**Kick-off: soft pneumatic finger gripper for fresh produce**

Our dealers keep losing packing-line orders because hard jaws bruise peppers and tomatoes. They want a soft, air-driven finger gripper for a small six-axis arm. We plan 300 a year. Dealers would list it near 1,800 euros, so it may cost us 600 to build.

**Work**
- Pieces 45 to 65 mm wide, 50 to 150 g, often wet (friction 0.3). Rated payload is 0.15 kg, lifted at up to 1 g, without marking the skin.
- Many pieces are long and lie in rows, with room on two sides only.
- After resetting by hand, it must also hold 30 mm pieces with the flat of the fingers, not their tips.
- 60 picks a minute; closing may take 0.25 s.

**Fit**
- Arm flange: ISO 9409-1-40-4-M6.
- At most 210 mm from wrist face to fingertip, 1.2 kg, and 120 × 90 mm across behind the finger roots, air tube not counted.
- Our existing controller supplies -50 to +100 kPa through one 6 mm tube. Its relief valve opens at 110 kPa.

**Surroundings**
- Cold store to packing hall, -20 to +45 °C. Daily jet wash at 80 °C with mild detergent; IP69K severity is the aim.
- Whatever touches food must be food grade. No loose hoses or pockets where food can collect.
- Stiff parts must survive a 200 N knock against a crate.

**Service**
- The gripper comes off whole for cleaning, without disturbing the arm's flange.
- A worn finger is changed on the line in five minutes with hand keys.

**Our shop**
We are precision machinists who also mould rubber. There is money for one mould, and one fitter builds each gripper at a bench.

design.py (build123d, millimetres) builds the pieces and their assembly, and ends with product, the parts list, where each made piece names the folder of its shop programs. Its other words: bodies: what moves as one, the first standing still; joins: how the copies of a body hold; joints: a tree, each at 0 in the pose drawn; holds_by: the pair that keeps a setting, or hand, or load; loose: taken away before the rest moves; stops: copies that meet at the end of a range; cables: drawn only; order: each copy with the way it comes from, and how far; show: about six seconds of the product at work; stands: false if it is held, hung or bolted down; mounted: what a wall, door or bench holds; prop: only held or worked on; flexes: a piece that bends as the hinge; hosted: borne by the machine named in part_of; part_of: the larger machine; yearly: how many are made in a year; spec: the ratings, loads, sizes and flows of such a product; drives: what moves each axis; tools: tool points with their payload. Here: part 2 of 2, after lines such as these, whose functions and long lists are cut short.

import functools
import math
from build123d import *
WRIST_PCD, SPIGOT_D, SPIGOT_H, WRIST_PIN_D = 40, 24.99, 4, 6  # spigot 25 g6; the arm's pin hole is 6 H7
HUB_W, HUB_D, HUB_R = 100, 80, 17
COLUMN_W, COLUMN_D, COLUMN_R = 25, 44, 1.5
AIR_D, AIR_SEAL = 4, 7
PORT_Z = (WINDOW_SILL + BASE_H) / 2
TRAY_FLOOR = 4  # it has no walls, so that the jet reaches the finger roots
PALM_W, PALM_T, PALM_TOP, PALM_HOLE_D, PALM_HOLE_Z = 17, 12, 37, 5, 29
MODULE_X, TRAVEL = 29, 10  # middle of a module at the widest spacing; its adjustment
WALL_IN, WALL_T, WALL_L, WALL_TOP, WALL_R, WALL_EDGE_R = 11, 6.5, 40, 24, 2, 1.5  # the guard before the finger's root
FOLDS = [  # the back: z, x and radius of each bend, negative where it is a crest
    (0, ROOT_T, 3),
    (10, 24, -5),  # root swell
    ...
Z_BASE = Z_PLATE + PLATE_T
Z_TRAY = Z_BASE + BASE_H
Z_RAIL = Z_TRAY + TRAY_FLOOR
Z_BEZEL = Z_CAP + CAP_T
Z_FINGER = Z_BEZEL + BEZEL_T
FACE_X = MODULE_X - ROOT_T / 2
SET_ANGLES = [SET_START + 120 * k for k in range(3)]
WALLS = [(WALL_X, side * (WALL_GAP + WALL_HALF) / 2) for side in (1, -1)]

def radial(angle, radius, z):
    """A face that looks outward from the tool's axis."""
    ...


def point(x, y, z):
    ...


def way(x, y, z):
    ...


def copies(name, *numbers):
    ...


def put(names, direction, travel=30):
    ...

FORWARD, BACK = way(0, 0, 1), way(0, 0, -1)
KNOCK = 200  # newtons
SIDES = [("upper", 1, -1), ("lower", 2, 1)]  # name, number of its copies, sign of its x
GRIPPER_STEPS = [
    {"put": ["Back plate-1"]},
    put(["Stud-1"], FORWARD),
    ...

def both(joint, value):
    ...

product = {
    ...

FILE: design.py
    # The adapter is bolted to the arm once, with a bead of food-grade silicone sealant round the joint. The gripper goes
    # on and comes off whole, by three pairs of set screws that a straight key reaches from the side. A finger is set or changed from the front, by its two lock screws.
    "order": [
        {"put": ["Wrist plate-1"]},
        put(["Wrist dowel-1"], BACK),
        {"group": "disc", "steps": [{"put": ["Robot disc-1"]}, put(["Adapter seal-1"], BACK), put(copies("Rim peg", 1, 2, 3, 4), FORWARD)]},
        put(["@disc"], FORWARD),
        put(copies("Keeper screw", 1, 2), BACK),
        put(copies("Wrist screw", 1, 2, 3, 4), FORWARD),
        put(["Adapter seal-2"], FORWARD),
        {"group": "neck", "steps": [{"put": ["Tool disc-1"]}, put(["Dowel-1"], FORWARD)]},
        put(["@neck"], FORWARD),
        put(copies("Rim screw", *range(1, 9)) + copies("Black rim screw", 1, 2, 3, 4), FORWARD),
        {"group": "gripper", "steps": GRIPPER_STEPS},
        put(["@gripper"], FORWARD),
        *[put([f"Set screw-{k + 1}"], way(*radial(angle, 1, 0).z_dir)) for k, angle in enumerate(SET_ANGLES)],
        *[put([f"Second set screw-{k + 1}"], way(*radial(angle, 1, 0).z_dir)) for k, angle in enumerate(SET_ANGLES)],
        put(["Pepper-1"], FORWARD, 90),
    ],
    "show": [
        {"move": both("curl", -20), "seconds": 0.6},  # vacuum lets the pepper go
        {"move": {"pick": 90}, "seconds": 0.7},
        {"move": both("curl", 18), "seconds": 0.7},  # pressure closes the empty fingers
        {"move": both("curl", 0), "seconds": 0.4},
        {"move": both("spacing", TRAVEL), "seconds": 0.7},  # set by hand for small fruit, with the lock screws eased, and back
        {"move": both("spacing", 0), "seconds": 0.7},
        {"move": both("curl", -27), "seconds": 0.6},
        {"move": {"pick": 0}, "seconds": 0.8},
        {"move": both("curl", 0), "seconds": 0.8},  # the pepper stops the fingers, and the pressure becomes the grip
    ],
    "spec": {
        "grams": 950,
        "loads": [*[{"in": f"Finger-{n}", "bar": 1.1} for _, n, _ in SIDES],  # the relief valve's setting
                  # Knocks: on the palm from the front and the side, on a bezel's wall, and on the tray's edge
                  *[{"on": "Rail-1", "newtons": KNOCK, "way": push, "at": point(0, 0, Z_RAIL + PALM_TOP)} for push in (BACK, way(1, 0, 0))],
                  {"on": "Bezel-2", "newtons": KNOCK, "way": way(1, 0, 0), "at": point(WALL_IN, WALLS[0][1], Z_BEZEL + WALL_TOP - 1)},
                  {"on": "Hub tray-1", "newtons": KNOCK, "way": way(0, 1, 0), "at": point(0, -HUB_D / 2, Z_TRAY + TRAY_FLOOR / 2)}],
        "mates": [["Wrist plate-1", f"PCD {WRIST_PCD}"]],
        "flows": [{"of": "air", "bar": 1, "bore": AIR_D - 0.5, "open": {f"{name} spacing": setting},
                   "in": point(0, COLUMN_D / 2, Z_BASE + PORT_Z),
                   "out": point(side * (FACE_X + 22), 0, Z_FINGER + FOLDS[-3][0])} for name, _, side in SIDES for setting in (0, TRAVEL)],
    },
}
